Subject: Spraying drones for the district plant-protection teams

Our regional plant-protection service sprays smallholders' crops against locusts and blight. We need a battery-powered crop-spraying quadcopter that replaces knapsack crews on wet or steep fields. We buy by public tender, about 1,000 a year. District workshops with ordinary hand tools will repair them.

Each drone carries 16 L (16 kg) of liquid and hovers for 10 minutes with a full tank. It must empty that tank in no more than 6 minutes of spraying. The nozzles must take our standard ISO 8169 tips with a 15 mm flange. Our chargers are for 44.4 V packs, and our charging plan allows 5.1 kW in loaded hover.

Two people carry the drone from a pickup to the field. With its battery in and its tank dry it may weigh 25 kg at most. For transport it must fit a space 950 mm square and 700 mm high, propellers included. Ready to fly, it must stand within 2.2 m square, because crews start from narrow farm tracks. Changing the battery and getting from the transport state to the flying state must need no tools and leave no loose pieces.

It works in dust, rain and its own spray, so we ask for IP54. Landings are often hard: it must take 3 g with a full tank and fly again.

Price counts for much in the tender, but so does uptime in a short season. We want a sound middle-class machine, neither the cheapest nor a showpiece. Processes and suppliers are your choice.

# The design

**What the full tank asks of the rotors**

I plan on 23.6 kg with the tank dry, so take-off is 39.6 kg. The brief's limit would make it 41 kg, and I size the structure for that. Each rotor then hovers at 41 × 9.81 / 4 = 101 N. I design the structure for 200 N of thrust per rotor, about twice that.

The 2.2 m square settles the layout. With rotors 800 mm from the centre on the diagonals and propellers of 1,000 mm, the craft spans 2 × (566 + 500) = 2,132 mm. The same rotors in a plus, one ahead and one behind, would need 2 × (800 + 500) = 2,600 mm.

Smaller propellers would fit more easily, but ideal hover power rises as the diameter falls. At 39.6 kg each 1,000 mm disc (0.785 m²) lifts 97.1 N with an induced speed of 7.2 m/s, which is 697 W, or 2.79 kW for four. The allowed 5.1 kW then needs an overall efficiency of 55 %, and I count on 57 %. Propellers of 850 mm with shorter stators would save 1 kg, but take about 5.5 kW and miss the limit.

With a figure of merit of 0.65 a rotor takes 1.07 kW, which at about 2,180 rpm is 4.7 N m. The motor drives the propeller directly. Its stator is 87 mm across and 30 mm long, and a shear of 14.7 kPa in the air gap gives 5.25 N m rated; 24 mm would give only 4.2. The 8.75 N m peak lifts about 180 N. The gap is only 0.3 mm, so the seats of stator and bearings are turned. Two 6001 bearings carry the shaft; the lower one takes the 200 N of lift, against a static rating of about 2.4 kN.

**Arms that fold with a hose inside**

Rigid arms can't fit 950 mm. Arms that come off would, but each carries two supply leads, a signal lead and a hose, and the crew would part them daily with chemical in the hose. So each arm folds about a vertical pin 360 mm from the centre, with leads and hose running through the hinge in a conduit. It swings 133.5° until its pod meets the next hinge and drops behind a claw there. The blades swing back along the arm. The folded pods stand 323 mm out and the blades reach about 96 mm beyond, so the square is about 840 mm. The blades also reach over the hinges, so the crew must fold all four arms halfway before pushing any home.

At the design thrust the hinge sees 200 N × 0.44 m = 88 N m. A toggle latch would need adjusting as it wears. Instead, two half shells meet on milled faces, and a threaded sleeve draws a 1 in 10 cone over both. Its 4 mm of spare travel takes up 0.4 mm of wear on diameter. If the base's half shell carried the whole moment alone, it would see 25 MPa at its root. Six turns free the sleeve, and it stays on the arm.

The arm tubes are 42 × 1.2 mm in 6061-T6. At the body seat's edge the moment is 200 N × 0.665 m = 133 N m, which gives 87 MPa against a yield of 276. Carbon tubes would save about 0.4 kg of the 1.0 kg that the arm tubes weigh, around 1 % of take-off mass. For a middle-class machine repaired in district workshops I keep aluminium.

In the body, two aluminium decks of 2.28 mm lie above and below the tubes, 46 mm apart. A pair of seats clamps each tube. The arm's 138 N m becomes a pull along one deck and a push along the other, about 1.4 kN on each 5 mm dowel. The hull is a glass-filled nylon shell, and spacers keep the screws' clamping off it.

**Propeller**

The blades are PA6-GF30, moulded round a brass bush. At 3,100 rpm a blade of about 129 g, with its centre 207 mm out, pulls 2.8 kN. Beside the 11 mm bush the 28 × 6.5 mm eye has 110 mm² left, so the mean stress is 25 MPa. Lift bends the neck as well; I estimate 46 MPa there, against about 100 at break for moist nylon. That needs a pull test and a fatigue test before release.

**Liquid low, battery above it**

The tank hangs between the four legs on brackets, so in a landing its weight goes straight into them and not through the hull. It is rotomoulded in HDPE with a 2.4 mm wall: a closed, hollow shape at 1,000 a year doesn't justify a blow mould. Necks and threaded bosses are spin-welded on.

The battery is 12 cells of 22 Ah, 977 Wh. Hung behind the tank, about 280 mm aft, its 6.2 kg would move the centre of gravity 44 mm back and load the rear rotors 8 % above the mean. I put it in a trough on top of the tank, where it slides in from the front. A toe on its lid goes under a hook at the rear, and a bar swings across its handle at the front. A sprung plunger locks the bar, and nothing comes loose.

The legs are 20 × 1.2 mm tube, splayed 14.5°. At 3 g and 41 kg each takes 302 N. Bending at the leg seat, 481 mm up, is 302 × sin 14.5° × 0.481 = 36 N m, or 116 MPa. Landing on one skid doubles that to about 231 MPa. With the centre of gravity about 20 mm aft and the legs 122 mm apart, the rear leg takes a third more, about 307 MPa, which is over the yield of 276.

A nozzle hangs below each rotor, in its downwash, so no boom has to fold. Four 02 tips pass 4 × 0.8 = 3.2 L/min at 3 bar; two bought diaphragm pumps give 5 L/min together. A sprung diaphragm at each nozzle stops dripping.

**Making and repairing it**

With four of most arm parts per craft, hinges, pods and motor housings come to 4,000 a year each. They are die-cast, and their mating faces, seats, threads and holes are machined. Seats and leg clamps are sawn from extrusions; decks and rails are laser-cut. Canopy, hull, blades and battery case are injection-moulded.

Motor, controller and nozzle are built into the pod on the bench. The lower deck, seats, tubes and upper deck go into the hull, followed by the belly cover with its distribution board. Tank and legs follow, then the arms, propellers and battery. In service a motor lifts off after four screws, because its three phases are bullet plugs. Loose turns of lead and hose inside the outer tube pay out when the arm folds.

**Check against the brief**

- Tank, 16 L: I estimate 16.2 L up to the filler neck's foot. To be tested with water; the slack is small.
- Mass, 25 kg: 23.6 kg planned, to be weighed. That leaves 1.4 kg.
- Carrying by two: 11.8 kg each, by hollows under the tank's flanks; to be tried.
- Transport space, 950 mm square and 700 high: met, about 840 mm and 635 mm to the antennas' tops.
- Flying size, 2.2 m: met, 2.13 m.
- Hover, 10 minutes at 5.1 kW: to be tested. At 57 % overall it takes 2.79 / 0.57 = 4.9 kW, which the hover test must confirm; the pumps add 0.12 kW while spraying. Ten minutes then use 816 of 977 Wh, which leaves a thin reserve: a pack aged below 84 % must be replaced.
- Emptying in 6 minutes: 5.0 minutes by the tips' rating, to be tested.
- ISO 8169 tips: met for 15 mm flanges with flats 8 mm apart, which the nozzle caps key; the service has yet to confirm its tips' flats. 44.4 V: met, 12 × 3.7 V.
- No tools and no loose pieces for battery and arms: met.
- Landing at 3 g: missed on one skid, where the rear leg would see about 307 MPa, and on one corner, where a leg would see 4 × 116 = 464 MPa. Either would bend it, so legs and skids need thicker tubes. On both skids the legs hold by calculation, at up to 154 MPa of 276. The pinched collars and the tank's welded mounts need a drop test.
- Repair with hand tools: met for motors, arms and legs, which are screwed or clamped. An outer arm tube is bonded into its hinge half, so a workshop replaces the two together. Controllers are soldered, so spares must come with their leads.
- IP54: missed so far. The belly's two open 2.5 mm drains admit the 1 mm wire that IP5X shuts out, and need membrane plugs. The motors' fans draw spray through the windings, which need sealing in resin. Bungs, gasket and sealant are to be tested.
- Cost: not costed; suppliers' quotes are needed before the tender.

The weak spot is motor margin. The full tank puts the centre of gravity about 20 mm aft, so the rear motors hover near 4.9 N m of their 5.25. At the full 25 kg allowed they would need 5.0, and the craft would miss the power limit with about 5.2 kW, so mass must be held near the estimate, and a heat run must confirm the rating. The open arm is held by its hand-tightened sleeve alone, so the crew must check all four before take-off. Since a forgotten one lets its arm fold in flight, each sleeve needs a spring catch against turning back and a switch that blocks the start until it is over both half shells, but never stops a motor in flight. On the rear hinges the two satellite antennas would stand in the blades' path, so they stand on posts of the canopy. There they are 228 mm apart instead of 495, which may cost heading accuracy and has to be tested in flight. And a quadcopter that loses one rotor comes down; that stays open until the service says whether it wants a parachute.

**Still open**

The model below doesn't have this yet:

- Catches and switches for the sleeves: missed so far, and no craft goes out without them. Wear shifts the turn at which a sleeve stops, so the catch must hold at any turn and still open by hand. The switch needs a place at the cone and a lead into the arm, both sealed against spray.
- Thicker leg and skid tubes, drain plugs and sealed windings; their mass counts against the power limit.

design.py (build123d, millimetres) builds the pieces and their assembly, and ends with product, the parts list, where each made piece names the folder of its shop programs. Its other words: bodies: what moves as one, the first standing still; joins: how the copies of a body hold; joints: a tree, each at 0 in the pose drawn; stops: copies that meet at the end of a range; cables: drawn only; order: each copy with the way it comes from, and how far; show: about six seconds of the product at work; carries: the load of its use; yearly: how many are made in a year; spec: the ratings, loads, sizes and flows of such a product; drives: what moves each axis; tools: tool points with their payload; balances: it walks, flies, swims or balances. Part 1 of 5:

FILE: design.py
"""Four-rotor 16 L crop sprayer with folding arms. The nose points to -y and the filler to +x."""

import functools
import math

from build123d import *


# ---- Layout
ARM_Z = 539
ARM_ANGLES = {"front left": -45, "rear left": 45, "rear right": 135, "front right": 225}
ROTOR_R = 800
HINGE_R = 360
DRAFT, INSIDE_R = 1.5, 1.2  # of mouldings
CLAMP_GAP = 0.5  # half of the gap that a split clamp's screws draw on
TAP_DRILL = {3: 2.5, 4: 3.3, 5: 4.2, 6: 5}
CLEAR = {3: 3.4, 4: 4.5, 5: 5.5}
PILOT_D = 2.3  # for thread-forming screws of 2.9
CLINCH = {3: (4.2, 6.3, 1.5), 4: (5.4, 7.9, 2), 5: (6.4, 8.7, 2)}  # a clinch nut's shank, body and height
WIRE_HOLE = 3.75  # in a board, for a lead of 12 AWG
XT90_PITCH, XT90_HOLE = 11, 6.2

# ---- Arm tubes and their seats in the body
TUBE_D, TUBE_WALL, SEAT_D, GLUED_D = 42, 1.2, 42.2, 42.3  # the tube, a seat that is pinched on it, and one that is glued
ROOT_R = 85
SEAT_LENGTH, SEAT_WIDTH, SEAT_HALF, SEAT_POST, SEAT_WALL = 50, 62, 23, 9.5, 2.4
SEAT_SCREWS = [(r, t) for r in (94, 126) for t in (-26, 26)]  # along the arm and across it
SEAT_DOWEL, SEAT_DOWELS = (5, 12), [(110, t) for t in (-26, 26)]  # they take the arm's moment into the decks
DOWEL_SLOT = (7, 5.06)  # it bears along the arm, and leaves the seat free across it
DOWEL, DOWEL_HOLE = (3, 6), 3.1  # one clocks each end of each tube
SEAT_DOWEL_R, BASE_DOWEL_X, ARM_DOWEL_X, POD_DOWEL_X = 110, -40, 56, -70
BUNG, ARM_WAYS = (10, 2), [(3.5, 7, 4), (-3.5, 2, 4), (0, 12, 2.5), (0, -8, 6)]  # its plug and flange; y, z and diameter of plus, minus, signal and hose
COAX_WAY = (8, 13, 2)
CONDUIT_D, CONDUIT_X, CONDUIT_WAYS = 16, (-130, 115), [(2.6, 1.4), (-2.6, 1.4), (0, 4.2), (0, -3)]  # it sheathes the same four across the hinge
COLLAR_BORE, COLLAR_CORD, COLLAR_R = 41, 3, {"front": 161.5, "rear": 187.2}

# ---- Folding hinge; x runs outward from the pin
PIN_Y, PIN_D = 33, 6
COLLAR_X, COLLAR_D, TUBE_STOP_X, FACE_X = -62, 49, -15, 8
PASSAGE_D, MOUTH_R = 39, 4  # the conduit slides over its rounded mouths
MOUTH_CUTTER, MOUTH_ARC = 12, (-65, 65)
PLATE_X, PLATE_Z, LUG_GAP_Z, LUG_R = -17, 30, 24, 7.5
KNUCKLE_D, KNUCKLE_Z, BUSH_D = 15, 22.85, 8
GUSSET, GUSSET_X, GUSSET_Z = (9, 6.4), 17, 19.5
CONE_X, CONE_D, SOCKET_X = (26, 40), (51.8, 50.4), (46, 92)
TAKE_UP, HINGE_STOCK = 4, 0.4  # how much further the sleeve can go on the cone, and what is cut off cone and scarf
LOCK_RING, LOCK_RING_X, LOCK_GROOVE = (47, 2), 61, (47.2, 2.5)  # an O-ring brakes the sleeve; its groove's diameter and width
LOCK_THREAD, LOCK_PITCH, LOCK_TURNS, LOCK_THREAD_X = 50, 3, 6, 66
EAR_X, EAR_Z, EAR_D, EAR_HALF = (-48, -31), -29, 9, 9
SLIT, SLIT_END, SLIT_SAW_D = 1.6, (-47, -46), 63
STOP_WIDTH, STOP_AT, STOP_R, STOP_LEAN = 16, (-0.5, -15), 20, 0.8  # the block opposite the pin, and the centre, radius and lean of its round face
CLAW_TIP, CLAW_WIDTH, CLAW_DISH, CLAW_BELLY, CLAW_KNEE = -56, 9, 3.6, 3, -42
STOP_POCKET = [(0, 7.5, -30.4, -23), (12, 8, -30.7, -20), (22, 8.5, -31, -13.5), (33, 9.2, -31.4, -13)]  # height, width and ends of the cores that meet in the block
STUD_X, STUD_SEAT_D, STUD_SEAT_Z, ANTENNA_D = {1: -10, -1: -4.5}, 19, 26.5, 24  # a hollow above, and the whip antenna's stud below
SLEEVE_X, SLEEVE_D, SLEEVE_RIB_D, SLEEVE_RIBS, SLEEVE_BORE = (26, 100), 57, 62, 10, 43
SLEEVE_THREAD_X = (75, 87)

# ---- Motor pod; z from the arm's axis
POD_D, POD_BOTTOM, POD_RIM, POD_WALL, POD_PARTING = 96, -23.5, 9, 2.5, -CLAMP_GAP
POD_FLOOR, POD_RIBS, POD_RIM_WIDTH = -19, 36, 4
SADDLE_X, SADDLE_D, TUBE_PAD, GATE_FLAT = -117, 47, 0.6, 47.7
POD_SCREWS = [(x, y) for x in (-101, -85) for y in (-28, 28)]
POD_EAR, POD_EAR_THICK, SADDLE_RIB = (30, 66), 6.5, (53, 2.5)
MOTOR_SCREW_R, MOTOR_SEAT_Z, MOTOR_WELL_Z = 39.5, 6, 1
GUIDE_PIN, GUIDE_R, GUIDE_ANGLES, GUIDE_HOLE = (3, 16), 42.5, (146, 304), 3.3  # they find the pod before the bullet plugs meet
LAMP, LAMP_Z, LAMP_THICK, LAMP_PORTS = (53, 22), -4, 3, (-12, 12)
ESC_D, ESC_Z, BOARD_THICK = 86, -14.5, 1.6
ESC_PADS, ESC_PLUG, PHASE_R, PHASE_ANGLES = [(-26, 7), (-26, -7)], (-14, 27), 37.5, (-24, 0, 24)
ESC_SCREWS = [(0, -37), (0, 37), (38.1, -8.1), (38.1, 8.1)]  # two stand between the bullet sockets
GAP_PAD, GAP_PAD_SQUEEZED, GAP_PAD_X = (16, 60, 1.5), 1.2, 4
SOCKET_SCREWS = [(-14.5, 0), (14.5, 0), (0, -14.5), (0, 14.5)]

# ---- Motor
BELL_D, BELL_Z, FLANGE_Z = 95, (14, 57), 12
STATOR_D, STATOR_BORE, STATOR_Z, SLOTS = 87, 60, (18, 48), 36
RING_BORE, MAGNET_BORE, MAGNETS, RING_TOP = 91.6, 87.6, 42, 52
CAP_UNDER, VANES, VANE, VENT_WIDTH = 54, 12, (2, 1.5), 12  # the bell's fan and its outlets
SHAFT_D, BEARING_D, BEARING_W, BEARING_Z = 12, 28, 8, (6, 37)  # bearing 6001
BEARING_SPRING = (22.6, 27.6, 2)  # bore, outside and fitted height; 3 high when free
TOWER_TOP = BEARING_Z[1] + BEARING_W
SHAFT_HEAD, PILOT = (18, 3), (10, 4)
POCKET_R, POCKETS, SPOKE, POCKET_ROOF = (16.6, 27.8), 6, 2.2, 2
BEARING_SPACER = (SHAFT_D + 0.1, 16, BEARING_Z[1] - BEARING_Z[0] - BEARING_W)

# ---- Propeller
PROP_R, PIVOT_R = 500, 32.5
HUB, LOWER_HUB_THICK, UPPER_HUB_THICK = (90, 26), 6.35, 3.42
HUB_SCREWS = [(x, y) for x in (-14.5, 14.5) for y in (-5.5, 5.5)]
SPACER, SPACER_CORNER, HUB_GAP = (7.5, 26), 2, 11.5
ROOT_D, ROOT_THICK, GATE_DEPTH = 28, 6.5, 0.15
BLADE_SLEEVE, BLADE_BUSH, FRICTION_WASHER = (5.1, 7.95), (8, 11), (22, 2)
HUB_FLOOR = BELL_Z[1] + LOWER_HUB_THICK
HUB_TOP = HUB_FLOOR + HUB_GAP + UPPER_HUB_THICK
BLADE_Z = HUB_FLOOR + FRICTION_WASHER[1] + ROOT_THICK / 2
# radius; y and z of the leading edge; y and z of the trailing edge; thickness
# the blade's tip lies 2 above its root, so that its own pull eases the lift's bending there
BLADE_ROWS = [(48, 13.8, 0, -13.8, 0, 6.3), (66, 18, 2, -17, -1.5, 6.3), (94, 30, 5.8, -33, -7.5, 6.2), (122, 35, 8.8, -49, -16.5, 5.9),
              (145, 36.5, 10, -56.5, -20, 5.4), (173, 35.5, 9.4, -53, -18.2, 5), (213, 33, 8.2, -43.5, -13.5, 4.4), (276, 30.5, 7, -34, -8.2, 3.7),
              (353, 27.5, 5.9, -24.7, -4.4, 3), (427, 23.5, 4.7, -17.6, -1.9, 2.4), (PROP_R, 20, 3.9, -12, 0.1, 1.8)]
BLADE_EDGE, BLADE_SECTIONS = 1, 26

# ---- Drop rod and nozzle
ROD_D, ROD_WALL, ROD_END = 15, 1.5, -213
ROD_SOCKET, ROD_FLANGE = (20, 49), (38, 4.5)
HOSE_D, HOSE_BORE, HOSE_HOLE_Z, HOSE_HOLE_D, HOSE_SLANT, HOSE_BEND = 6, 4, -97, 7, 45, 20
ROD_PIN, ROD_PIN_Z, ROD_NOTCH, ROD_KEY = (3, 20), -53, (4, 1.4), (2.6, 2.8)  # they clock the rod in its socket and the nozzle on the rod
UNION, UNION_OUT, UNION_GRIP = (14, 40), 36, 14
ARM_HOSE_X, ARM_HOSE_D = -144, 16  # where the hose leaves the arm
NOZZLE_Z = -231  # the drip valve's axis
NOZZLE_TOP, NOZZLE_SLIT, NOZZLE_EAR, NOZZLE_SCREW = 35, 1.5, (7, 5.25), (-12.4, 28.5)  # the ear's diameter and half width; x and z of its screw
FITTING, FITTING_THREAD = (10.5, 20), (6, 7)  # the push-in fitting inside the rod's end
VALVE_THREAD, VALVE_X, VALVE_CAP_X, VALVE_NOSE = 26, (-28, -14), (-45, -18), 3.5
SPIGOT_D, SPIGOT_Z, FINE_PITCH = 20, (-30, -16), 1.5
LUG, LUG_Z, CAP_TURN, CAP_DETENT = (5, 12.2), (-25, -21.5), 90, 0.3  # the bayonet: a lug's width and reach
SPRING_D, SPRING_WIRE, SPRING_LENGTH, SPRING_FREE, DIAPHRAGM = 8, 0.8, 11.5, 17, (24, 1)
STRAINER_RIM, TIP_FLANGE, TIP_FLANGE_D, TIP_D, TIP_FLATS = 2, 2.5, 15, 12, 8  # tip and strainer of ISO 8169, flats of ISO 10626
NOZZLE_CAP_D, NOZZLE_CAP_Z, WING_SPAN = 29.5, (-45, -38, -18.5), 46

# ---- Landing gear; places along a leg are measured from the skid's axis
SKID_X, SKID_Z, SKID_HALF = 254, 16, 267
LEG_D, LEG_WALL, LEG_Y, SPLAY, LEG_TOP = 20, 1.2, 61, 14.5, 507
PAD_LENGTH, PAD_END = 135, 6
TEE_D, TEE_HALF, TEE_TOP, TEE_GAP, TEE_EAR = 25, 21, 46, 0.25, 6.5
TEE_SCREWS = [(16, 16), (16, 40)]
RAIL_AT, TANK_RAIL_AT = 493, (243, 299)  # at the top; under the filler and opposite it
RAIL, RAIL_THICK, RAIL_HOLES, RAIL_HOLE_D = (120, 20), 2.28, (-26, 0, 26), 10
CLAMP_D, CLAMP_BORE, CLAMP_HEIGHT, CLAMP_LUG, CLAMP_SLIT = 24.6, 20.1, 24, (0, 19), (6.8, 1.5)  # the lug's back and reach; the slit's place and width
CLAMP_SCREWS = [(-14, z) for z in (-5.5, 5.5)]  # from the leg's axis, towards the other leg
BRACKET_REACH, BRACKET_FOOT, TANK_SCREW_Y, SEAT_LOBE = 15, 5, 20, (8.5, 25)

# ---- Body; an outline runs nose, bulge, shoulder, waist, hip, bulge, tail
RIM = [(65, -153), (109, -117), (137, -70), (132, 79), (148, 105), (118, 145), (75, 181)]
KEEL = [(58, -146), (68, -132), (75, -75), (73, 79), (77, 107), (73, 149), (60, 171)]
RIM_Z, CREASE_Z, KEEL_Z, HULL_WALL = ARM_Z + SEAT_HALF, 516, 486, 2.5
DECK_THICK = 2.28
DECK_Z = ARM_Z - SEAT_HALF - DECK_THICK
LEG_POCKET_X, LEG_POCKET_Y, LEG_POCKET_Z = 96, 85, 511
HATCH, HATCH_Y = (100, 266), 13
BELLY, BELLY_THICK = (130, 302), 2
BELLY_SCREWS = [(x, y) for x in (-57, 57) for y in (-122, 21, 139)]
FIN_PITCH, FINS, FIN_HEIGHT, FIN_FIELDS = 10, 11, 4.5, ((-134, 8), (35, 123))
GROMMET_D, GROMMET_Y, GROMMET_X = 18, 135, {"battery": 34, "tank": 0, "hoses": -37}
DRAIN_D, DRAINS = 2.5, [(45, -114), (-45, 114)]
HULL_SPACER_D = 8
PDB, PDB_Z = (90, 160), 492
BATTERY_PADS = [(32, 58), (14, 58)]  # the bolted terminals of plus and minus
TERMINAL_PINS, TERMINAL_HOLE = [(2.54 * i, 2.54 * j) for i in range(-2, 3) for j in range(-2, 3)], 1.5
ARM_PADS = [[(sx * 25 + s * XT90_PITCH / 2, sy * 38) for s in (1, -1)] for sx, sy in ((1, -1), (1, 1), (-1, 1), (-1, -1))]  # plus and minus of each arm's XT90 socket
PUMP_PLUGS, RAIL_PLUG, FLIGHT_PLUG, DATA_PLUG = [(-5, 66), (-22, 66)], (0, 34), (-5, -29), (22, 73)
PDB_SCREWS = [(x, y) for x in (-40, 40) for y in (-75, 0, 75)]
LOWER_DECK = [(72, -124), (121, -76), (121, 78), (64, 150)]
DECK_WINDOW, DECK_WINDOW_Y, DECK_OPENING = (88, 46), 47, (124, 132)
CANOPY_WALL, GASKET_THICK, GASKET_SQUEEZED, GASKET_INSET, GASKET_WIDTH = 2, 3, 2, 0.6, 4
CANOPY_Z = RIM_Z + DECK_THICK + GASKET_SQUEEZED
CANOPY_SCREWS = [(s * x, y) for s in (-1, 1) for x, y in ((77, -127), (123, 5), (75, 160))]
CANOPY_WELL_Z = 568
ARCH_ALONG = [(-160, 569), (21, 585.5), (190, 572)]
ARCH_ACROSS = [(156, 568.5), (117, 575), (66, 589)]
CROWN, CROWN_RISE = [(0, -55), (70, -41), (70, 75), (64, 130)], 2.5
NOSE_Y, NOSE_Z, NOSE_WALL, VISOR, VISOR_Z = -153, 535, 2, (128, 27, 22), 543
GRILLE, GRILLE_Z, GRILLE_RIBS, GRILLE_RIB = (92, 32), 518, 7, (2.2, 4.5)
NOSE_SCREWS, HEADLAMPS = [(-24, 547), (24, 547)], [(-40, 541), (40, 541)]
CAMERA_D, HEADLAMP_D = 14, 12
ANTENNA_SEAT_Z, ANTENNAS = 587, [(0, -118), (0, 110)]  # the satellite antennas stand level on two posts of the canopy
MODULES = {"Flight controller": ((64, 42, 18), (0, 0)), "Radio receiver": ((44, 28, 12), (0, -104)),
           "RTK receiver": ((54, 38, 14), (0, 122)), "CAN hub": ((24, 44, 12), (100, 0))}
STATUS_LAMP, STATUS_LAMP_AT = (26, 14, 12), (0, 155)
COMPASS, COMPASS_AT, COMPASS_HOLE = (17.5, 40), 70, 6  # inside the foot of the front right leg, far from every heavy lead

# ---- Tank: corners of the facets, TANK_EDGE inside the skin, for x > 0
TANK_WALL, TANK_EDGE, TANK_RIM, TANK_BLEND = 2.4, 9.5, 5, 4
TANK_WAIST_Z, TANK_FRONT, TANK_BACK, TANK_UNDER = 280, -183, 236, 188
FRONT, UNDER = TANK_FRONT + TANK_EDGE, TANK_UNDER + TANK_EDGE
TANK_MAIN = [(93, FRONT, 324), (120, FRONT, TANK_WAIST_Z), (104, FRONT, 240), (123, -102, 339), (156, -112, TANK_WAIST_Z), (138, -102, 220), (100, -102, 214),
             (123, 130, 343), (156, 134, TANK_WAIST_Z), (138, 92, 220), (100, 92, 214), (144, 134, 240), (72, 198, 334), (84, 206, TANK_WAIST_Z), (76, 200, 244)]
TANK_STEP = [(70, -166, 240), (84, -152, 240), (62, -156, UNDER), (72, -146, UNDER), (106, -14, 240), (94, -14, UNDER), (100, 20, 240), (88, 20, UNDER)]
SUMP_SLOPE = [(71, 110, 154), (62, 214, 230)]
TANK_SUMP = [(95, -5, 230), (93, -5, 208), (72, 24, 154), *SUMP_SLOPE, (99, 110, 230), (62, 214, 270), (99, 110, 270)]
TAIL, TAIL_R, TAIL_Z = (240, 130), 36, (252, 308)  # the tank's round rear end
TROUGH_Z, TROUGH_HALF, NOTCH_Y = 330, 76, (-62, 16)
MOUNT_Y, MOUNT_HALF, MOUNT_TOP = LEG_Y + TANK_SCREW_Y, 11, 313
# radius, centre, the way it faces, and the lean of its run-out from straight up: beside the right-hand ribs, in the sump's sides and in the front edge
SCALLOPS = [row for s in (-1, 1) for row in ((15, (-160, s * 44, 256), 180, 194), (19, (s * 104, 62, 178), 90 - s * 90, 184), (11, (s * 74, TANK_FRONT - 5, 326), -90, 0))]
GRIP = [(x, y, z) for x in (116, 120) for y, z in ((-40, 196), (40, 196), (-30, 212), (30, 212))]  # a hollow under each flank
SPOUT_R, SPOUT_BOTTOM, SPOUT_TILT, SPOUT_MOUTH = 46, 270, 12, (239, 0, 359)
FILLER_THREAD, FILLER_PITCH, FILLER_HOLE, NECK_HEIGHT, FILLER_CAP_D = 100, 3, 74, 22, 109
FILLER_THROAT, BASKET_DEPTH, VENT_D = 70, 60, 8
OUTLET_THREAD, OUTLET_PITCH, OUTLET_HOLE, OUTLET_BORE, OUTLET_HEIGHT, OUTLET_CAP_D = 42, 2, 32, 32, 28, 49
# spin-welded bosses, by their pilot and flange
INSERT_BOSS, MOUNT_BOSS, GAUGE_BOSS = (10, 16), (14, 22), (17, 22)
INSERT_LENGTH, INSERT_FLANGE, INSERT_THREAD = 14, 2, (2, -11.5)
RADAR, RADAR_Z = (100, 66, 12), 275
RADAR_SCREWS = [(x, y) for x in (-46, 46) for y in (-29, 29)]
ALTIMETER, ALTIMETER_Y, ALTIMETER_EAR = (110, 62, 12), -84, (62, 0)
GAUGE_Y, METER_Y, METER_EAR, SENSOR_EAR = -139, -31, (23, 40), 4
GAUGE_THREAD, GAUGE_SEAL, GAUGE_SEAL_SQUEEZED = 12, 1.5, 1.2

# ---- Battery, its tray, and the pumps
SHEET, BEND_R = 1.52, 2
TRAY_Z = TROUGH_Z + INSERT_FLANGE
TRAY_HALF, TRAY_Y, TRAY_LIP, TRAY_TAB = 80, (-169, 162), 9, (44, 11)
TRAY_SCREWS, BUFFERS = [(-60, -161), (60, -161), (0, -13)], [(-60, 151), (60, 151)]
BATTERY_LENGTH, BATTERY_Y, BATTERY_WALL, CASE_DRAFT, CASE_CORNER, CASE_EDGE = 264, 11.5, 2.2, 0.6, 5, 3.5
BAY_Y = BATTERY_LENGTH / 2 + 32  # the leads' bay stands out behind, between the buffers
# half width, front, back and height of the case's parts
CASE = {"nose": (75, -BATTERY_LENGTH / 2, -100, 64), "front band": (78.5, -114, -74, 79), "body": (73, -100, 120, 75), "rear band": (78.5, 101, BATTERY_LENGTH / 2, 79), "bay": (48, 110, BAY_Y, 75)}
BAND_GROOVES, GROOVE_PITCH, GROOVE_FOOT, CASE_RIB, CASE_RIB_X = {"front band": 4, "rear band": 3}, 7, 4, (2, 3), 67
BUFFER, BUFFER_FLOOR, SOCKET_D = (16, 14), 3, 16
FACE, FACE_THICK, FACE_Y = (142, 59), 2.5, 30.5
HANDLE, HANDLE_BAR, HANDLE_DRAFT, HANDLE_EDGE, FINGER_GAP = (126, 32.5), 14, 3, 3.2, (84, 14)  # its width, and how far it stands out
HANDLE_FOOT, HANDLE_KNEE, HANDLE_LIP = 1, 15, (70, 2.4, 8)  # the lip lies under the latch bar
HANDLE_PIVOT, HANDLE_PIN, HINGE_BLOCK, HINGE_STEP = (54, 9.7), (4, 28), (14, 12, 15.5), (26, 10, 11)
BROW, WINDOW, WINDOW_Y = (60, 8, 6.5), (88, 26), 29
SIDE_TAB, SIDE_TAB_AT, TAB_SLOT = (6.6, 38, 5), (67.3, 27), (2.6, 9.5)
RUNNER, RUNNERS = (2, 2.6), (-68, -17, 17, 68)  # ribs under the lid carry it over the tray's screws
TOE, TRAY_HOOK, HOOK_ANGLE = (60, 8), (50, 17), 135  # the lid's toe slides under a hook of the tray
BATTERY_Z = TRAY_Z + SHEET
CELLS, CELLS_Y, CELL_PAD = (138, 236, 67), 8.5, 6  # the foam gives the cells room to swell
INDICATOR, SOCKET_AT, RELIEF_AT, RELIEF_D = (-24, 27), (25, 60), (-25, 45), 12
LATCH_END_X, LATCH_PIVOT_X, LATCH_Y, LATCH_WIDTH, LATCH_THICK, LATCH_SWING = -138, 90, -161, 16, 4.76, 90
LATCH_EAR_X, LATCH_EAR_Y, LATCH_EAR_TOP, LATCH_FINGER, LATCH_SPACER = (-110, 100), -141, 14, (13, 4), (5.3, 8, 5)
PLUNGER_X, PLUNGER_THREAD, PLUNGER_PIN, PLUNGER_STROKE = -102, 10, 5, 5
SHELF_HALF, SHELF_Z, SHELF_DEPTH, SHELF_BACK, SHELF_LIP = 83, 241, 48, 50, 12
SHELF_CORNER = (9, 5)  # the floor's corners are cut off, this far in front of the lip
SHELF_SCREWS = [(x, 282) for x in (-52, 52)]
PUMP_D, PUMP_X, PUMP_Y, PUMP_AXIS, PUMP_INLET, PUMP_FEET, PUMP_BELL = 40, 1, TANK_BACK + 26, 23, 12, (30, 50), (58, 80)


# ---- Helpers

def polar(radius, angle):
    return radius * math.cos(math.radians(angle)), radius * math.sin(math.radians(angle))


def slope(depth, angle=DRAFT):
    return depth * math.tan(math.radians(angle))


def facing(at, way):
    """The place of a screw or fitting whose head looks that way."""
    return Plane(at, z_dir=way).location


def both_sides(half):
    """A closed outline from its right half."""
    return [*half, *((-x, y) for x, y in reversed(half) if x)]


def outline(corners, plane=Plane.XY, radius=0):
    with BuildSketch(plane) as sketch:
        Polygon(*corners, align=None)
        if radius:
            fillet(sketch.vertices(), radius)
    return sketch.sketch


def oblong(size, plane=Plane.XY, radius=0, at=((0, 0),)):
    with BuildSketch(plane) as sketch:
        with Locations(*at):
            RectangleRounded(*size, radius) if radius else Rectangle(*size)
    return sketch.sketch


def discs(d, plane=Plane.XY, at=((0, 0),)):
    with BuildSketch(plane) as sketch:
        with Locations(*at):
            Circle(d / 2)
    return sketch.sketch


def turn(profile, axis="Z", mode=Mode.ADD):
    """Revolves a profile of (radius, place along the axis)."""
    plane, line = {"Z": (Plane.XZ, Axis.Z), "X": (Plane.YX, Axis.X)}[axis]
    revolve(outline(profile, plane), line, mode=mode)


def hole(at, along, d, depth, **more):
    """A drilled hole; more: flat bottom (angle=180), ream, tap and tap_depth."""
    return {"at": tuple(at), "along": tuple(along), "d": d, "depth": depth, **more}


def tapped(at, along, size, length, depth=None):
    return hole(at, along, TAP_DRILL[size], depth or length + 0.5 * size, tap=size, tap_depth=length)


def dowel_hole(at, along, d, depth):
    """Reamed 0.03 under its dowel."""
    return hole(at, along, d - 0.2, depth, ream=d - 0.03)


def drill(holes):
    cuts = []
    for h in holes:
        r, depth = h.get("ream", h["d"]) / 2, h["depth"]
        point = 0 if h.get("angle") == 180 else 0.6 * r
        mouth = [(h["tap"] / 2, 0), (h["tap"] / 2, h["tap_depth"]), (r, h["tap_depth"])] if "tap" in h else [(r, 0)]
        cuts.append(facing(h["at"], h["along"]) * turned([(0, 0), *mouth, (r, depth), (0, depth + point)]))
    add(cuts, mode=Mode.SUBTRACT)


def tube(d, wall, start, end, plane=Plane.XY):
    with BuildPart() as part:
        with BuildSketch(plane.offset(start)):
            Circle(d / 2)
            Circle(d / 2 - wall, mode=Mode.SUBTRACT)
        extrude(amount=end - start)
    return part.part


def turned(profile, axis="Z"):
    with BuildPart() as part:
        turn(profile, axis)
    return part.part


def bent(path, plane, width, thick=SHEET, radius=BEND_R):
    """A strip of sheet, bent along a path that runs through the middle of its thickness."""
    with BuildPart() as part:
        with BuildSketch(plane):
            with BuildLine():
                FilletPolyline(*path, radius=radius + thick / 2)
            trace(line_width=thick)
        extrude(amount=width / 2, both=True)
    return part.part


def blend(part, radius):
    """Rounds the edges that the last feature left, always in the same order."""
    fillet(sorted(part.edges(Select.NEW), key=lambda edge: [round(c, 1) for c in edge @ 0.5]), radius)


def washer(bore, d, thick):
    return tube(d, (d - bore) / 2, 0, thick)


UP, DOWN, OUTWARD, INWARD = (0, 0, 1), (0, 0, -1), (1, 0, 0), (-1, 0, 0)

# ---- Where the limbs stand
ARMS = [Pos(0, 0, ARM_Z) * Rot(0, 0, angle) for angle in ARM_ANGLES.values()]
HINGES = [arm * Pos(HINGE_R, 0, 0) for arm in ARMS]
PODS = [arm * Pos(ROTOR_R, 0, 0) for arm in ARMS]
PROPS = [pod * Rot(0, 0, 90) for pod in PODS]
NOZZLES = [pod * Pos(0, 0, NOZZLE_Z) for pod in PODS]
SIDES = [Rot(0, 0, angle) * Pos(SKID_X, 0, SKID_Z) * Rot(0, -SPLAY, 0) for angle in (0, 180)]
LEGS = [side * Pos(0, s * LEG_Y, 0) for side in SIDES for s in (-1, 1)]


def spot(frame, *point):
    """A point of a limb in the craft's coordinates."""
    return tuple((frame * Pos(*point)).position)


def way(frame, *direction):
    return tuple(Vector(spot(frame, *direction)) - frame.position)


# ---- Body

def body_outline(corners, z, inset=0):
    nose, front_bulge, shoulder, waist, hip, rear_bulge, tail = corners
    with BuildSketch(Plane.XY.offset(z)) as sketch:
        with BuildLine():
            ThreePointArc(nose, front_bulge, shoulder)
            Polyline(shoulder, waist, hip)
            ThreePointArc(hip, rear_bulge, tail)
            mirror(about=Plane.YZ)
            Line(nose, (-nose[0], nose[1]))
            Line(tail, (-tail[0], tail[1]))
        make_face()
        if inset:
            offset(amount=-inset, kind=Kind.INTERSECTION)
    return sketch.sketch


@functools.cache
def hull_body(wall=0):
    """The hull's skin or, with a wall, the room inside it."""
    with BuildPart() as part:
        loft([body_outline(KEEL, KEEL_Z + wall, 0.6 * wall), body_outline(RIM, CREASE_Z + wall / 2, wall + 0.8), body_outline(RIM, RIM_Z, wall)], ruled=True)
        if wall:
            fillet([edge for edge in part.edges() if max(end.Z for end in edge.vertices()) < RIM_Z - 1], INSIDE_R)
        # a flat pocket on each side takes the leg seats
        roof = DECK_Z if wall else LEG_POCKET_Z
        pockets = oblong((120 + 2 * wall, 2 * (LEG_POCKET_Y + wall)), Plane.XY.offset(roof), 5 + wall, [(s * (LEG_POCKET_X + 60), 0) for s in (-1, 1)])
        with BuildPart(mode=Mode.SUBTRACT) as cut:
            extrude(pockets, -30, taper=-3)
            fillet(cut.edges().group_by(Axis.Z)[-1], INSIDE_R + wall)
        if wall:
            blend(part, INSIDE_R)
    return part.part


# the arm seat's outermost screw runs on into the leg seat; a second one stands opposite it
LEG_SCREW_X, LEG_SCREW_Y = (sum(SEAT_SCREWS[3]) / math.sqrt(2), (SEAT_SCREWS[3][0] - SEAT_SCREWS[3][1]) / math.sqrt(2))
THROUGH_SCREWS = [(sx * LEG_SCREW_X, sy * LEG_SCREW_Y) for sx, sy in ((1, -1), (1, 1), (-1, 1), (-1, -1))]
LEG_SCREWS = [(x, math.copysign(2 * LEG_Y - LEG_SCREW_Y, y)) for x, y in THROUGH_SCREWS]
DECK_SCREWS = [spot(arm, r, t, 0)[:2] for arm in ARMS for r, t in SEAT_SCREWS]
NUT_SCREWS = [p for p in DECK_SCREWS if abs(p[0]) < LEG_SCREW_X - 1]
COMPASS_WAY = spot(LEGS[3], 0, 0, (LEG_POCKET_Z - SKID_Z) / math.cos(math.radians(SPLAY)))
HULL_HOLES = [hole(COMPASS_WAY, UP, COMPASS_HOLE, 5), *(hole(spot(arm, 190, 0, 0), way(arm, -1, 0, 0), TUBE_D + 0.5, 48, angle=180) for arm in ARMS),
              *(hole((x, NOSE_Y, z), (0, 1, 0), 3.2, 6) for x, z in NOSE_SCREWS),
              *(hole((x, NOSE_Y, z), (0, 1, 0), 8, 5) for x, z in [(0, NOSE_Z), *HEADLAMPS])]


@functools.cache
def hull_moulding():
    with BuildPart() as part:
        add(hull_body())
        add(hull_body(HULL_WALL), mode=Mode.SUBTRACT)
        extrude(oblong(HATCH, Plane.XY.offset(KEEL_Z), 8, [(0, HATCH_Y)]), HULL_WALL, mode=Mode.SUBTRACT)
        extrude(discs(7, Plane.XY.offset(KEEL_Z + 1), BELLY_SCREWS), 9, taper=DRAFT)
        extrude(discs(PILOT_D, Plane.XY.offset(KEEL_Z), BELLY_SCREWS), 8.5, mode=Mode.SUBTRACT)
        extrude(discs(HULL_SPACER_D + 0.2, Plane.XY.offset(LEG_POCKET_Z), THROUGH_SCREWS + LEG_SCREWS), 4, mode=Mode.SUBTRACT)
    return part.part


def make_hull():
    with BuildPart() as part:
        add(hull_moulding())
        drill(HULL_HOLES)
    return part.part


HULL_SPACER = (CLEAR[4], HULL_SPACER_D, DECK_Z - LEG_POCKET_Z)


def make_hull_spacer():
    """The screws clamp deck and leg seat on it, and not on the hull's nylon"""
    return washer(*HULL_SPACER)


def arch_along(lift):
    """All that lies under the canopy's curve from nose to tail."""
    curve = [(y, z + lift) for y, z in ARCH_ALONG]
    with BuildPart() as part:
        with BuildSketch(Plane.YZ):
            with BuildLine():
                ThreePointArc(*curve)
                Polyline(curve[2], (curve[2][0], RIM_Z - 10), (curve[0][0], RIM_Z - 10), curve[0])
            make_face()
        extrude(amount=170, both=True)
    return part.part


@functools.cache
def canopy_body(wall=0):
    across = [(x, z - wall) for x, z in ARCH_ACROSS]
    crown = lambda z, grow: outline(both_sides([(x + grow * bool(x), y + math.copysign(grow, y)) for x, y in CROWN]), Plane.XY.offset(z), 14 + grow)
    with BuildPart() as raised:
        loft([crown(CANOPY_Z + 9 - wall, 14 - wall / 2), crown(CANOPY_Z + 27 - wall, -10 - wall / 2)], ruled=True)
        add(arch_along(CROWN_RISE - wall), mode=Mode.INTERSECT)
        fillet(raised.faces().sort_by(Axis.Z)[-1].edges(), CANOPY_WALL - wall / 2)
    with BuildPart() as part:
        loft([body_outline(RIM, CANOPY_Z, wall), body_outline(RIM, CANOPY_Z + 25, wall + 2.5)], ruled=True)
        add(arch_along(-wall), mode=Mode.INTERSECT)
        with BuildSketch(Plane.XZ):
            with BuildLine():
                ThreePointArc(*across)
                Polyline((0, across[2][1]), across[2])
                Polyline(across[0], (across[0][0], RIM_Z), (0, RIM_Z))
                mirror(about=Plane.YZ)
            make_face()
        extrude(amount=200, both=True, mode=Mode.INTERSECT)
        if wall:
            fillet([edge for edge in part.edges().sort_by(SortBy.LENGTH)[:-2] if edge.center().Z > CANOPY_Z + 0.1], wall / 2)  # all but the two long, shallow creases
        add(raised.part)
        if not wall:
            blend(part, CANOPY_WALL / 2)
    return part.part


def make_canopy():
    deck = Plane.XY.offset(RIM_Z + DECK_THICK)
    with BuildPart() as part:
        add(canopy_body())
        extrude(discs(ANTENNA_D + 2 * CANOPY_WALL, Plane.XY.offset(ANTENNA_SEAT_Z), ANTENNAS), -15, taper=-DRAFT)
        with BuildPart(mode=Mode.SUBTRACT):
            add(canopy_body(CANOPY_WALL))
            extrude(discs(10, deck, CANOPY_SCREWS), 16, taper=-DRAFT, mode=Mode.SUBTRACT)
        # the antennas' posts are hollow, with room for a nut
        extrude(discs(ANTENNA_D, Plane.XY.offset(ANTENNA_SEAT_Z - CANOPY_WALL), ANTENNAS), -17, taper=-DRAFT, mode=Mode.SUBTRACT)
        extrude(discs(6.4, Plane.XY.offset(ANTENNA_SEAT_Z), ANTENNAS), -2 * CANOPY_WALL, mode=Mode.SUBTRACT)
        extrude(discs(9, deck, CANOPY_SCREWS), GASKET_SQUEEZED)
        with Locations(*((x, y, CANOPY_WELL_Z) for x, y in CANOPY_SCREWS)):
            Cone(3.2, 3.2 + slope(14), 14, rotation=(0, 0, 90), align=(Align.CENTER, Align.CENTER, Align.MIN), mode=Mode.SUBTRACT)
        extrude(discs(CLEAR[3], deck, CANOPY_SCREWS), 4, mode=Mode.SUBTRACT)
    return part.part


def nose_plane(out):
    """A plane in front of the nose; it looks forward, and its x and y are the craft's x and z."""
    return Plane.XZ.offset(out - NOSE_Y)


@functools.cache
def visor_body(wall=0):
    width, height, depth = VISOR
    with BuildPart() as part:
        for size, corner, z, out in (((width, height), 9, VISOR_Z, depth), ((36, 28), 11, NOSE_Z + 1, depth + 2)):
            with BuildPart() as hood:
                extrude(oblong([side - 2 * wall for side in size], nose_plane(0), corner - wall, [(0, z)]), out - wall, taper=4)
                fillet(hood.faces().sort_by(Axis.Y)[0].edges(), INSIDE_R if wall else 2)
    return part.part


def make_nose_panel():
    wall, depth = NOSE_WALL, VISOR[2]
    pitch = (GRILLE[0] - GRILLE_RIB[0] - 2) / (GRILLE_RIBS - 1)
    hollows, front = [((k - (GRILLE_RIBS - 2) / 2) * pitch, GRILLE_Z + 3) for k in range(GRILLE_RIBS - 1)], wall + GRILLE_RIB[1]
    with BuildPart() as part:
        extrude(oblong(GRILLE, nose_plane(0), 3, [(0, GRILLE_Z)]), front, taper=8)
        with BuildPart(mode=Mode.SUBTRACT) as grille:
            extrude(oblong((pitch - GRILLE_RIB[0], GRILLE[1]), nose_plane(front), 2, hollows), -GRILLE_RIB[1], taper=8)
            fillet(grille.edges().group_by(Axis.Y)[-1], wall / 2)
        add(visor_body())
        add(visor_body(wall), mode=Mode.SUBTRACT)
        extrude(discs(6, nose_plane(0), NOSE_SCREWS), depth - 1, taper=-0.6)
        extrude(discs(PILOT_D + 0.1, nose_plane(0), NOSE_SCREWS), 12, taper=0.6, mode=Mode.SUBTRACT)
        extrude(discs(CAMERA_D, nose_plane(depth), [(0, NOSE_Z)]), 3, mode=Mode.SUBTRACT)
        extrude(discs(HEADLAMP_D, nose_plane(depth - wall), HEADLAMPS), 3, mode=Mode.SUBTRACT)
    return part.part


def belly_casting():
    under = Plane.XY.offset(KEEL_Z - BELLY_THICK)
    with BuildPart() as part:
        extrude(oblong(BELLY, Plane.XY.offset(KEEL_Z), 12, [(0, HATCH_Y)]), -BELLY_THICK, taper=DRAFT)
        for front, back in FIN_FIELDS:
            fins = [((k - (FINS - 1) / 2) * FIN_PITCH, (front + back) / 2) for k in range(FINS)]
            extrude(oblong((3.4, back - front), under, 0, fins), -FIN_HEIGHT, taper=8)
        bar = (FIN_FIELDS[0][1] + FIN_FIELDS[1][0]) / 2
        extrude(oblong((FINS * FIN_PITCH - 2, 15), under, 3, [(0, bar)]), -3, taper=10)
        extrude(discs(7.5, Plane.XY.offset(KEEL_Z), PDB_SCREWS), PDB_Z - KEEL_Z, taper=3)
        extrude(discs(CLEAR[3], Plane.XY.offset(KEEL_Z), BELLY_SCREWS), -BELLY_THICK, taper=-2, mode=Mode.SUBTRACT)
        extrude(discs(GROMMET_D, Plane.XY.offset(KEEL_Z), GROMMETS), -BELLY_THICK, taper=-2, mode=Mode.SUBTRACT)
    return part.part


GROMMETS = [(x, GROMMET_Y) for x in GROMMET_X.values()]
BELLY_HOLES = [*(tapped((x, y, PDB_Z), DOWN, 3, 5, 5.9) for x, y in PDB_SCREWS), *(hole((x, y, KEEL_Z), DOWN, DRAIN_D, BELLY_THICK + 1) for x, y in DRAINS)]


def make_belly_cover():
    with BuildPart() as part:
        add(belly_casting())
        drill(BELLY_HOLES)
    return part.part


# ---- Tank

SPOUT = Pos(*SPOUT_MOUTH) * Rot(0, SPOUT_TILT, 0)
SUMP_FOOT, SUMP_HEAD = (Vector(0, y, z) for _, y, z in SUMP_SLOPE)
SUMP_RISE = SUMP_HEAD - SUMP_FOOT
SUMP_NORMAL = Vector(0, SUMP_RISE.Z, -SUMP_RISE.Y).normalized()
OUTLET = Plane(SUMP_FOOT + SUMP_RISE * 0.2 + SUMP_NORMAL * TANK_EDGE, (1, 0, 0), SUMP_NORMAL).location
MOUNT_X = -BRACKET_REACH - INSERT_FLANGE
MOUNTS = [side * Pos(MOUNT_X, s * MOUNT_Y, at) * Rot(0, 90, 0) for side, at in zip(SIDES, TANK_RAIL_AT) for s in (-1, 1)]
TROUGH_INSERTS = [Pos(x, y, TROUGH_Z) for x, y in TRAY_SCREWS + BUFFERS]
RADAR_AT = Pos(0, TANK_FRONT, RADAR_Z) * Rot(90, 0, 0)
RADAR_INSERTS = [RADAR_AT * Pos(x, y, 0) for x, y in RADAR_SCREWS]
UNDER_INSERTS = [facing((s * x, at - s * y, TANK_UNDER), DOWN) for at, (x, y) in ((ALTIMETER_Y, polar(*ALTIMETER_EAR)), (METER_Y, polar(*METER_EAR))) for s in (-1, 1)]
SHELF_INSERTS = [facing((x, TANK_BACK, z), (0, 1, 0)) for x, z in SHELF_SCREWS]
INSERTS = TROUGH_INSERTS + RADAR_INSERTS + UNDER_INSERTS + SHELF_INSERTS
GAUGE_AT = facing((0, GAUGE_Y, TANK_UNDER), DOWN)
TANK_HOLES = [hole(spot(at, 0, 0, 0), way(at, 0, 0, -1), d, 4, angle=180)
              for at, d in [*((at, MOUNT_BOSS[0]) for at in MOUNTS), *((at, INSERT_BOSS[0]) for at in INSERTS), (GAUGE_AT, GAUGE_BOSS[0]), (OUTLET, OUTLET_HOLE), (SPOUT, FILLER_HOLE)]]


def faceted(corners, edge):
    """A faceted body round its corners, with every edge rounded to that radius and its faces in a fixed order."""
    with BuildPart() as part:
        ConvexPolyhedron(corners)
        offset(amount=edge)
    return Solid(Shell(sorted(part.faces(), key=lambda face: [round(c, 1) for c in face.center(CenterOf.MASS)])))


def mirrored(corners):
    return [(s * x, y, z) for x, y, z in corners for s in (-1, 1)]


def mount_x(z):
    """How far out a mounting pad's corners lie at a height; its face is parallel to the legs."""
    return SKID_X - slope(z - SKID_Z, SPLAY) + (MOUNT_X - TANK_EDGE) / math.cos(math.radians(SPLAY))


MOUNT_FOOT = {1: 235, -1: TANK_WAIST_Z}  # where the ribs are widest, under the filler and opposite it
RIB_FOOT = [(146, 229), (120, 229)]


def spout_body(wall):
    foot = Vector(SPOUT_MOUTH) - Vector(slope(SPOUT_MOUTH[2] - SPOUT_BOTTOM - wall, SPOUT_TILT), 0, SPOUT_MOUTH[2] - SPOUT_BOTTOM - wall)
    with BuildPart() as part:
        with BuildSketch(Plane.XY.offset(foot.Z)):
            SlotCenterPoint((foot.X - 45, 0), (foot.X, 0), 2 * (SPOUT_R - wall))
        extrude(amount=130, dir=way(SPOUT, 0, 0, 1))
        split(bisect_by=Plane(SPOUT * Pos(0, 0, -wall)), keep=Keep.BOTTOM)
        split(bisect_by=Plane(SPOUT * Pos(-SPOUT_R - 4, 0, 0) * Rot(0, -45, 0) * Pos(0, 0, -wall)), keep=Keep.BOTTOM)
        fillet(part.faces().sort_by(Axis.Z)[0].edges(), 16 - wall)
        fillet(part.faces().filter_by(GeomType.PLANE).sort_by(Axis.Z)[-2:].edges(), TANK_RIM - wall)
    return part.part


def scallop(radius):
    with BuildPart() as part:
        Sphere(radius)
        Cylinder(radius, 60, align=(Align.CENTER, Align.CENTER, Align.MIN))
    return part.part


def mounting_pad(side, y):
    foot = MOUNT_FOOT[side]
    section = [(mount_x(MOUNT_TOP), MOUNT_TOP), (mount_x(foot), foot), *RIB_FOOT, (120, MOUNT_TOP)]
    return [(side * x, y + s * MOUNT_HALF, z) for x, z in section for s in (-1, 1)]


def tank_tail(wall):
    """A flat-topped shoulder with round corners."""
    (width, length), (low, top) = TAIL, TAIL_Z
    with BuildPart() as part:
        extrude(oblong((width - 2 * wall, length - 2 * wall), Plane.XY.offset(low + wall), TAIL_R - wall, [(0, TANK_BACK - length / 2)]), top - low - 2 * wall)
        fillet(part.edges().filter_by(Axis.Z, reverse=True), TANK_EDGE - wall)
    return part.part


@functools.cache
def tank_body(wall=0):
    """The tank's skin or, with a wall, the room inside it."""
    edge, floor = TANK_EDGE - wall, TROUGH_Z + TANK_EDGE
    trough = [(TROUGH_HALF + flare, y, floor + rise) for y in (-250, 250) for flare, rise in ((0, 0), (12, 50))]
    notch = [(200, NOTCH_Y[0], floor), (200, NOTCH_Y[1], floor), (200, NOTCH_Y[0] - 30, floor + 50), (200, NOTCH_Y[1] + 110, floor + 50)]
    step, sump = faceted(mirrored(TANK_STEP), edge), faceted(mirrored(TANK_SUMP), edge)
    pads = [faceted(mounting_pad(side, y), edge) for side in MOUNT_FOOT for y in (-MOUNT_Y, MOUNT_Y)]
    with BuildPart() as part:
        add(faceted(mirrored(TANK_MAIN), edge))
        # a trough for the battery, crossed by a notch between the legs
        add([faceted(mirrored(hollow), TANK_EDGE + wall) for hollow in (trough, notch)], mode=Mode.SUBTRACT)
        blend(part, TANK_RIM - wall)
        for bulges in ([step, tank_tail(wall)], [sump, spout_body(wall), *pads]):
            add(bulges)
            blend(part, TANK_BLEND + wall)
        add([Pos(at) * Rot(0, 0, angle) * Rot(0, lean, 0) * scallop(radius + wall) for radius, at, angle, lean in SCALLOPS], mode=Mode.SUBTRACT)
        add([faceted([(s * x, y, z) for x, y, z in GRIP], TANK_EDGE + wall) for s in (-1, 1)], mode=Mode.SUBTRACT)
        blend(part, TANK_RIM - wall)
    return part.part


def make_tank():
    with BuildPart() as part:
        add(tank_body())
        add(tank_body(TANK_WALL), mode=Mode.SUBTRACT)
        drill(TANK_HOLES)
    return part.part

# ---- Propeller

def blade_rows():
    """BLADE_ROWS at even steps, on a smooth curve through them."""
    rows, out = BLADE_ROWS, []
    rate = lambda k: [(b - a) / (rows[min(k + 1, len(rows) - 1)][0] - rows[max(k - 1, 0)][0]) for a, b in zip(rows[max(k - 1, 0)], rows[min(k + 1, len(rows) - 1)])]
    for n in range(BLADE_SECTIONS):
        radius = rows[0][0] + (PROP_R - rows[0][0]) * n / (BLADE_SECTIONS - 1)
        k = sum(row[0] < radius for row in rows[1:-1])
        step = rows[k + 1][0] - rows[k][0]
        t = (radius - rows[k][0]) / step
        out.append([a + (b - a) * t * t * (3 - 2 * t) + step * t * (1 - t) * ((1 - t) * p - t * q) for a, b, p, q in zip(rows[k], rows[k + 1], rate(k), rate(k + 1))])
    return out


def blade_section(row, hand):
    """An aerofoil with a blunt nose and tail, which fills out towards the root's oblong; a ridge on nose and tail gives them draft."""
    radius, lead_y, lead_z, trail_y, trail_z, thick = row
    grown = min(1, (radius - BLADE_ROWS[0][0]) / 60)
    camber, power = 0.5 + 0.4 * grown, math.log(0.5) / math.log(0.5 - 0.2 * grown)
    edge = BLADE_EDGE + (thick - 0.3 - BLADE_EDGE) * (1 - grown) ** 4
    steps, inset = [0, 0.06, 0.16, 0.3, 0.5, 0.7, 0.87, 1], slope(edge / 2, 3) / (lead_y - trail_y)
    chord = lambda u: Vector(radius - PIVOT_R, hand * (lead_y + u * (trail_y - lead_y)), lead_z + u * (trail_z - lead_z))
    swell = lambda u: (thick - edge) * (4 * u ** power * (1 - u ** power)) ** 0.8
    upper, lower = ([chord(inset + u * (1 - 2 * inset)) + Vector(0, 0, side * (edge / 2 + share * swell(u))) for u in steps] for side, share in ((1, camber), (-1, 1 - camber)))
    return Wire([Edge.make_spline(upper, parameters=steps), Edge.make_line(upper[-1], chord(1)), Edge.make_line(chord(1), lower[-1]),
                 Edge.make_spline(lower, parameters=steps), Edge.make_line(lower[0], chord(0)), Edge.make_line(chord(0), upper[0])])


def blade(hand):
    """One moulding: an eye round the bush, which runs out along +x through the sections; hand 1 turns anticlockwise from above."""
    with BuildPart() as part:
        with BuildSketch():
            Circle(ROOT_D / 2)
            Rectangle(BLADE_ROWS[0][0] - PIVOT_R + 0.5, ROOT_D, align=(Align.MIN, Align.CENTER))
        extrude(amount=ROOT_THICK / 2, both=True, taper=DRAFT)
        for side in (-1, 1):  # a flat for the mould's gate
            split(bisect_by=Plane((GATE_DEPTH - ROOT_D / 2, 0, 0), z_dir=(-1, 0, side * slope(1, 0.7))), keep=Keep.BOTTOM)
        add(Solid.make_loft([blade_section(row, hand) for row in blade_rows()]))
        extrude(discs(BLADE_BUSH[1]), ROOT_THICK, both=True, mode=Mode.SUBTRACT)
    return part.part


def make_blade_ccw():
    return blade(1)


def make_blade_cw():
    return blade(-1)


def make_blade_bush():
    """It is moulded into the root, and spreads the blade's pull over the eye"""
    return tube(BLADE_BUSH[1], (BLADE_BUSH[1] - BLADE_BUSH[0]) / 2, -ROOT_THICK / 2, ROOT_THICK / 2)


def hub_plate(thick):
    with BuildPart() as part:
        with BuildSketch():
            SlotOverall(*HUB)
        extrude(amount=thick)
    return part.part


def hub_holes(thick):
    return [*(hole((x, y, thick), DOWN, CLEAR[4], thick + 2) for x, y in HUB_SCREWS), hole((0, 0, thick), DOWN, PILOT[0] - 0.2, thick + 3, ream=PILOT[0])]


PIVOTS = [(-PIVOT_R, 0), (PIVOT_R, 0)]
LOWER_HUB_HOLES = [*hub_holes(LOWER_HUB_THICK), *(tapped((x, y, LOWER_HUB_THICK), DOWN, 5, LOWER_HUB_THICK + 2) for x, y in PIVOTS)]
UPPER_HUB_HOLES = [*hub_holes(UPPER_HUB_THICK), *(hole((x, y, UPPER_HUB_THICK), DOWN, BLADE_SLEEVE[0], UPPER_HUB_THICK + 2) for x, y in PIVOTS)]
SPACER_HOLES = [hole((0, y, HUB_GAP), DOWN, CLEAR[4], HUB_GAP + 2) for x, y in HUB_SCREWS if x > 0]


def make_lower_hub():
    with BuildPart() as part:
        add(hub_plate(LOWER_HUB_THICK))
        drill(LOWER_HUB_HOLES)
    return part.part


def make_upper_hub():
    with BuildPart() as part:
        add(hub_plate(UPPER_HUB_THICK))
        drill(UPPER_HUB_HOLES)
    return part.part


def make_hub_spacer():
    """It is faced to the blade sleeves' length, so that the upper hub lies flat on all four."""
    with BuildPart() as part:
        extrude(oblong(SPACER, radius=SPACER_CORNER), HUB_GAP)
        drill(SPACER_HOLES)
    return part.part


def make_blade_sleeve():
    """The blade turns on it, and the blade's screw clamps it between the hubs"""
    return washer(*BLADE_SLEEVE, HUB_GAP)


# a folded blade's neck comes against the spacer's corner
CORNER = (HUB_SCREWS[-1][0] + SPACER[0] / 2 - SPACER_CORNER - PIVOT_R, SPACER[1] / 2 - SPACER_CORNER)
BLADE_FOLD = round(math.degrees(math.atan2(CORNER[1], CORNER[0]) - math.asin((ROOT_D / 2 + SPACER_CORNER) / math.hypot(*CORNER))), 1)


# ---- Decks, gasket and arm seats

def dowel_seats(slots, holes=()):
    """Each lower seat is located by one hole; every other dowel stands in a slot, so that the tubes place the upper seats."""
    with BuildSketch() as sketch:
        with PolarLocations(0, len(ARMS), ARM_ANGLES["rear left"]):
            with Locations(*slots):
                SlotOverall(*DOWEL_SLOT, rotation=90)
            for at in holes:
                with Locations(at):
                    Circle(DECK_REAM / 2)
    return sketch.sketch


DECK_REAM = SEAT_DOWEL[0] + 0.03


def lower_deck_blank():
    with BuildPart() as part:
        extrude(outline(both_sides(LOWER_DECK), radius=6), DECK_THICK)
        extrude(oblong(DECK_WINDOW, radius=6, at=[(0, -DECK_WINDOW_Y), (0, DECK_WINDOW_Y)]), DECK_THICK, mode=Mode.SUBTRACT)
        extrude(discs(GROMMET_D, at=[(GROMMET_X["hoses"], GROMMET_Y)]), DECK_THICK, mode=Mode.SUBTRACT)
        extrude(discs(CLEAR[4], at=THROUGH_SCREWS + LEG_SCREWS), DECK_THICK, mode=Mode.SUBTRACT)
        extrude(discs(CLINCH[4][0], at=NUT_SCREWS), DECK_THICK, mode=Mode.SUBTRACT)
    return part.part


def make_lower_deck():
    with BuildPart() as part:
        add(lower_deck_blank())
        extrude(dowel_seats(SEAT_DOWELS[1:], SEAT_DOWELS[:1]), DECK_THICK, mode=Mode.SUBTRACT)
    return part.part


def upper_deck_blank():
    """Its cut edge lies sunk in the seam, flush with the gasket."""
    with BuildPart() as part:
        extrude(body_outline(RIM, 0, GASKET_INSET), DECK_THICK, dir=UP)
        extrude(oblong(DECK_OPENING, radius=30), DECK_THICK, mode=Mode.SUBTRACT)
        extrude(oblong((70, 56), radius=12, at=[(0, -108), (0, 122)]), DECK_THICK, mode=Mode.SUBTRACT)
        extrude(oblong((36, 56), radius=10, at=[(-95, 0), (95, 0)]), DECK_THICK, mode=Mode.SUBTRACT)
        extrude(discs(CLEAR[4], at=DECK_SCREWS), DECK_THICK, mode=Mode.SUBTRACT)
        extrude(discs(CLINCH[3][0], at=CANOPY_SCREWS), DECK_THICK, mode=Mode.SUBTRACT)
    return part.part


def make_upper_deck():
    with BuildPart() as part:
        add(upper_deck_blank())
        extrude(dowel_seats(SEAT_DOWELS), DECK_THICK, mode=Mode.SUBTRACT)
    return part.part


def make_canopy_gasket():
    with BuildPart() as part:
        extrude(body_outline(RIM, 0, GASKET_INSET), GASKET_THICK, dir=UP)
        extrude(body_outline(RIM, 0, GASKET_WIDTH), GASKET_THICK, dir=UP, mode=Mode.SUBTRACT)
    return part.part


SEAT_HOLES = [*(hole((r - ROOT_R, t, SEAT_HALF), DOWN, CLEAR[4], SEAT_HALF + 2) for r, t in SEAT_SCREWS),
              *(dowel_hole((r - ROOT_R, t, SEAT_HALF), DOWN, SEAT_DOWEL[0], SEAT_DOWEL[1]) for r, t in SEAT_DOWELS), dowel_hole((SEAT_DOWEL_R - ROOT_R, 0, SEAT_HALF), DOWN, DOWEL[0], 4)]


def seat_section():
    """An arch over the tube between two posts for the screws."""
    with BuildSketch(Plane.YZ) as sketch:
        Circle(TUBE_D / 2 + SEAT_WALL)
        with GridLocations(SEAT_WIDTH - SEAT_POST, 0, 2, 1):
            Rectangle(SEAT_POST, 3 * SEAT_HALF)
        fillet([corner for corner in sketch.vertices() if 0 < corner.Y < SEAT_HALF and abs(corner.X) < SEAT_WIDTH / 2], 1)
        with Locations((0, (SEAT_HALF + CLAMP_GAP) / 2)):
            Rectangle(SEAT_WIDTH, SEAT_HALF - CLAMP_GAP, mode=Mode.INTERSECT)
        Circle(TUBE_D / 2, mode=Mode.SUBTRACT)
    return sketch.sketch


def make_arm_seat():
    """Half a clamp; the same piece, turned over, is the other half."""
    with BuildPart() as part:
        extrude(seat_section(), SEAT_LENGTH)
        drill(SEAT_HOLES)
    return part.part


# ---- Arm tubes and folding hinge

INNER_TUBE_LENGTH = HINGE_R + TUBE_STOP_X - ROOT_R
OUTER_TUBE_LENGTH = ROTOR_R - POD_D / 2 - TUBE_PAD - HINGE_R - SOCKET_X[0]
INNER_TUBE_HOLES = [hole((r - ROOT_R, 0, TUBE_D / 2), DOWN, DOWEL_HOLE, 3) for r in (SEAT_DOWEL_R, HINGE_R + BASE_DOWEL_X)]


def make_inner_tube():
    with BuildPart() as part:
        add(tube(TUBE_D, TUBE_WALL, 0, INNER_TUBE_LENGTH, Plane.YZ))
        drill(INNER_TUBE_HOLES)
    return part.part


OUTER_TUBE_HOLES = [hole((ROTOR_R - HINGE_R - SOCKET_X[0] + ARM_HOSE_X, 0, -TUBE_D / 2), UP, ARM_HOSE_D, 4, angle=180),
                    *(hole((x - SOCKET_X[0], 0, -TUBE_D / 2), UP, DOWEL_HOLE, 3) for x in (ARM_DOWEL_X, ROTOR_R - HINGE_R + POD_DOWEL_X))]


def make_outer_tube():
    with BuildPart() as part:
        add(tube(TUBE_D, TUBE_WALL, 0, OUTER_TUBE_LENGTH, Plane.YZ))
        drill(OUTER_TUBE_HOLES)
    return part.part


# the cone of 1 in 10 is turned on both half shells, and runs on past the sleeve's mouth
LOCK_CONE = [(CONE_D[1] / 2, CONE_X[1]), (CONE_D[0] / 2 + TAKE_UP * (CONE_D[0] - CONE_D[1]) / (CONE_X[1] - CONE_X[0]) / 2, CONE_X[0] - TAKE_UP)]
SHELL_R, CONE_END_X = LOCK_CONE[1][0] + HINGE_STOCK, LOCK_CONE[1][1]


def shell_outside(start):
    """The outside of the two half shells, as cast."""
    return [(COLLAR_D / 2, start), (SHELL_R, FACE_X + 5), *((r + HINGE_STOCK, x) for r, x in LOCK_CONE[::-1])]


def rounded_mouth(edge, face, way, plane):
    """What a radius takes off the passage's mouth, which opens that way along x; the plane's x is the radius."""
    deep, centre = face - way * MOUTH_R, Vector(edge + MOUTH_R, face - way * MOUTH_R)
    with BuildSketch(plane) as sketch:
        with BuildLine():
            ThreePointArc((edge, deep), centre + polar(MOUTH_R, 180 - way * 45), (edge + MOUTH_R, face))
            Polyline((edge + MOUTH_R, face), (edge + MOUTH_R, face + way), (edge - MOUTH_PILOT, face + way), (edge - MOUTH_PILOT, deep), (edge, deep))
        make_face()
    return sketch.sketch


MOUTH_PILOT = MOUTH_CUTTER / 2 - MOUTH_R
MOUTH_PATH_R = PASSAGE_D / 2 - 0.1 - MOUTH_PILOT


def hinge_plate(side):
    """The plate over or under the knuckle; on the other side it runs into the block."""
    tip, back, end = PIN_Y + LUG_R, -15, -26
    with BuildPart() as part:
        with BuildSketch(Plane.XY.offset(side * PLATE_Z)) as plan:
            Polygon((FACE_X, 0), (FACE_X - slope(tip, 1), tip), (PLATE_X + slope(tip, 1), tip), (PLATE_X, 0), (PLATE_X + 0.5, back),
                    *((STOP_AT[0] + x, end) for x in (-6.5, 6.5)), (FACE_X - 0.5, back), align=None)
            fillet(plan.vertices().group_by(Axis.Y)[-1], LUG_R - 0.5)
        extrude(amount=-side * 8)
        gap = LUG_GAP_Z - 0.9
        extrude(outline([(0, side * gap), (60, side * (gap + slope(60, 1))), (60, 0), (-60, 0), (-60, side * (gap + slope(60, 1)))], Plane.YZ), 30, both=True, mode=Mode.SUBTRACT)
    return part.part


def claw_plan(z):
    """Block and claw share their sides, which close in towards the tip."""
    half, face = STOP_WIDTH / 2, STOP_AT[1] - STOP_R - 1
    return Pos(STOP_AT[0], 0) * outline(both_sides([(CLAW_WIDTH / 2, CLAW_TIP - 1), (half - slope(-face, 1), face), (half, 0)]), Plane.XY.offset(z))


CLAW_TOP, CLAW_CREST = POD_BOTTOM - 0.1, CLAW_TIP + 3
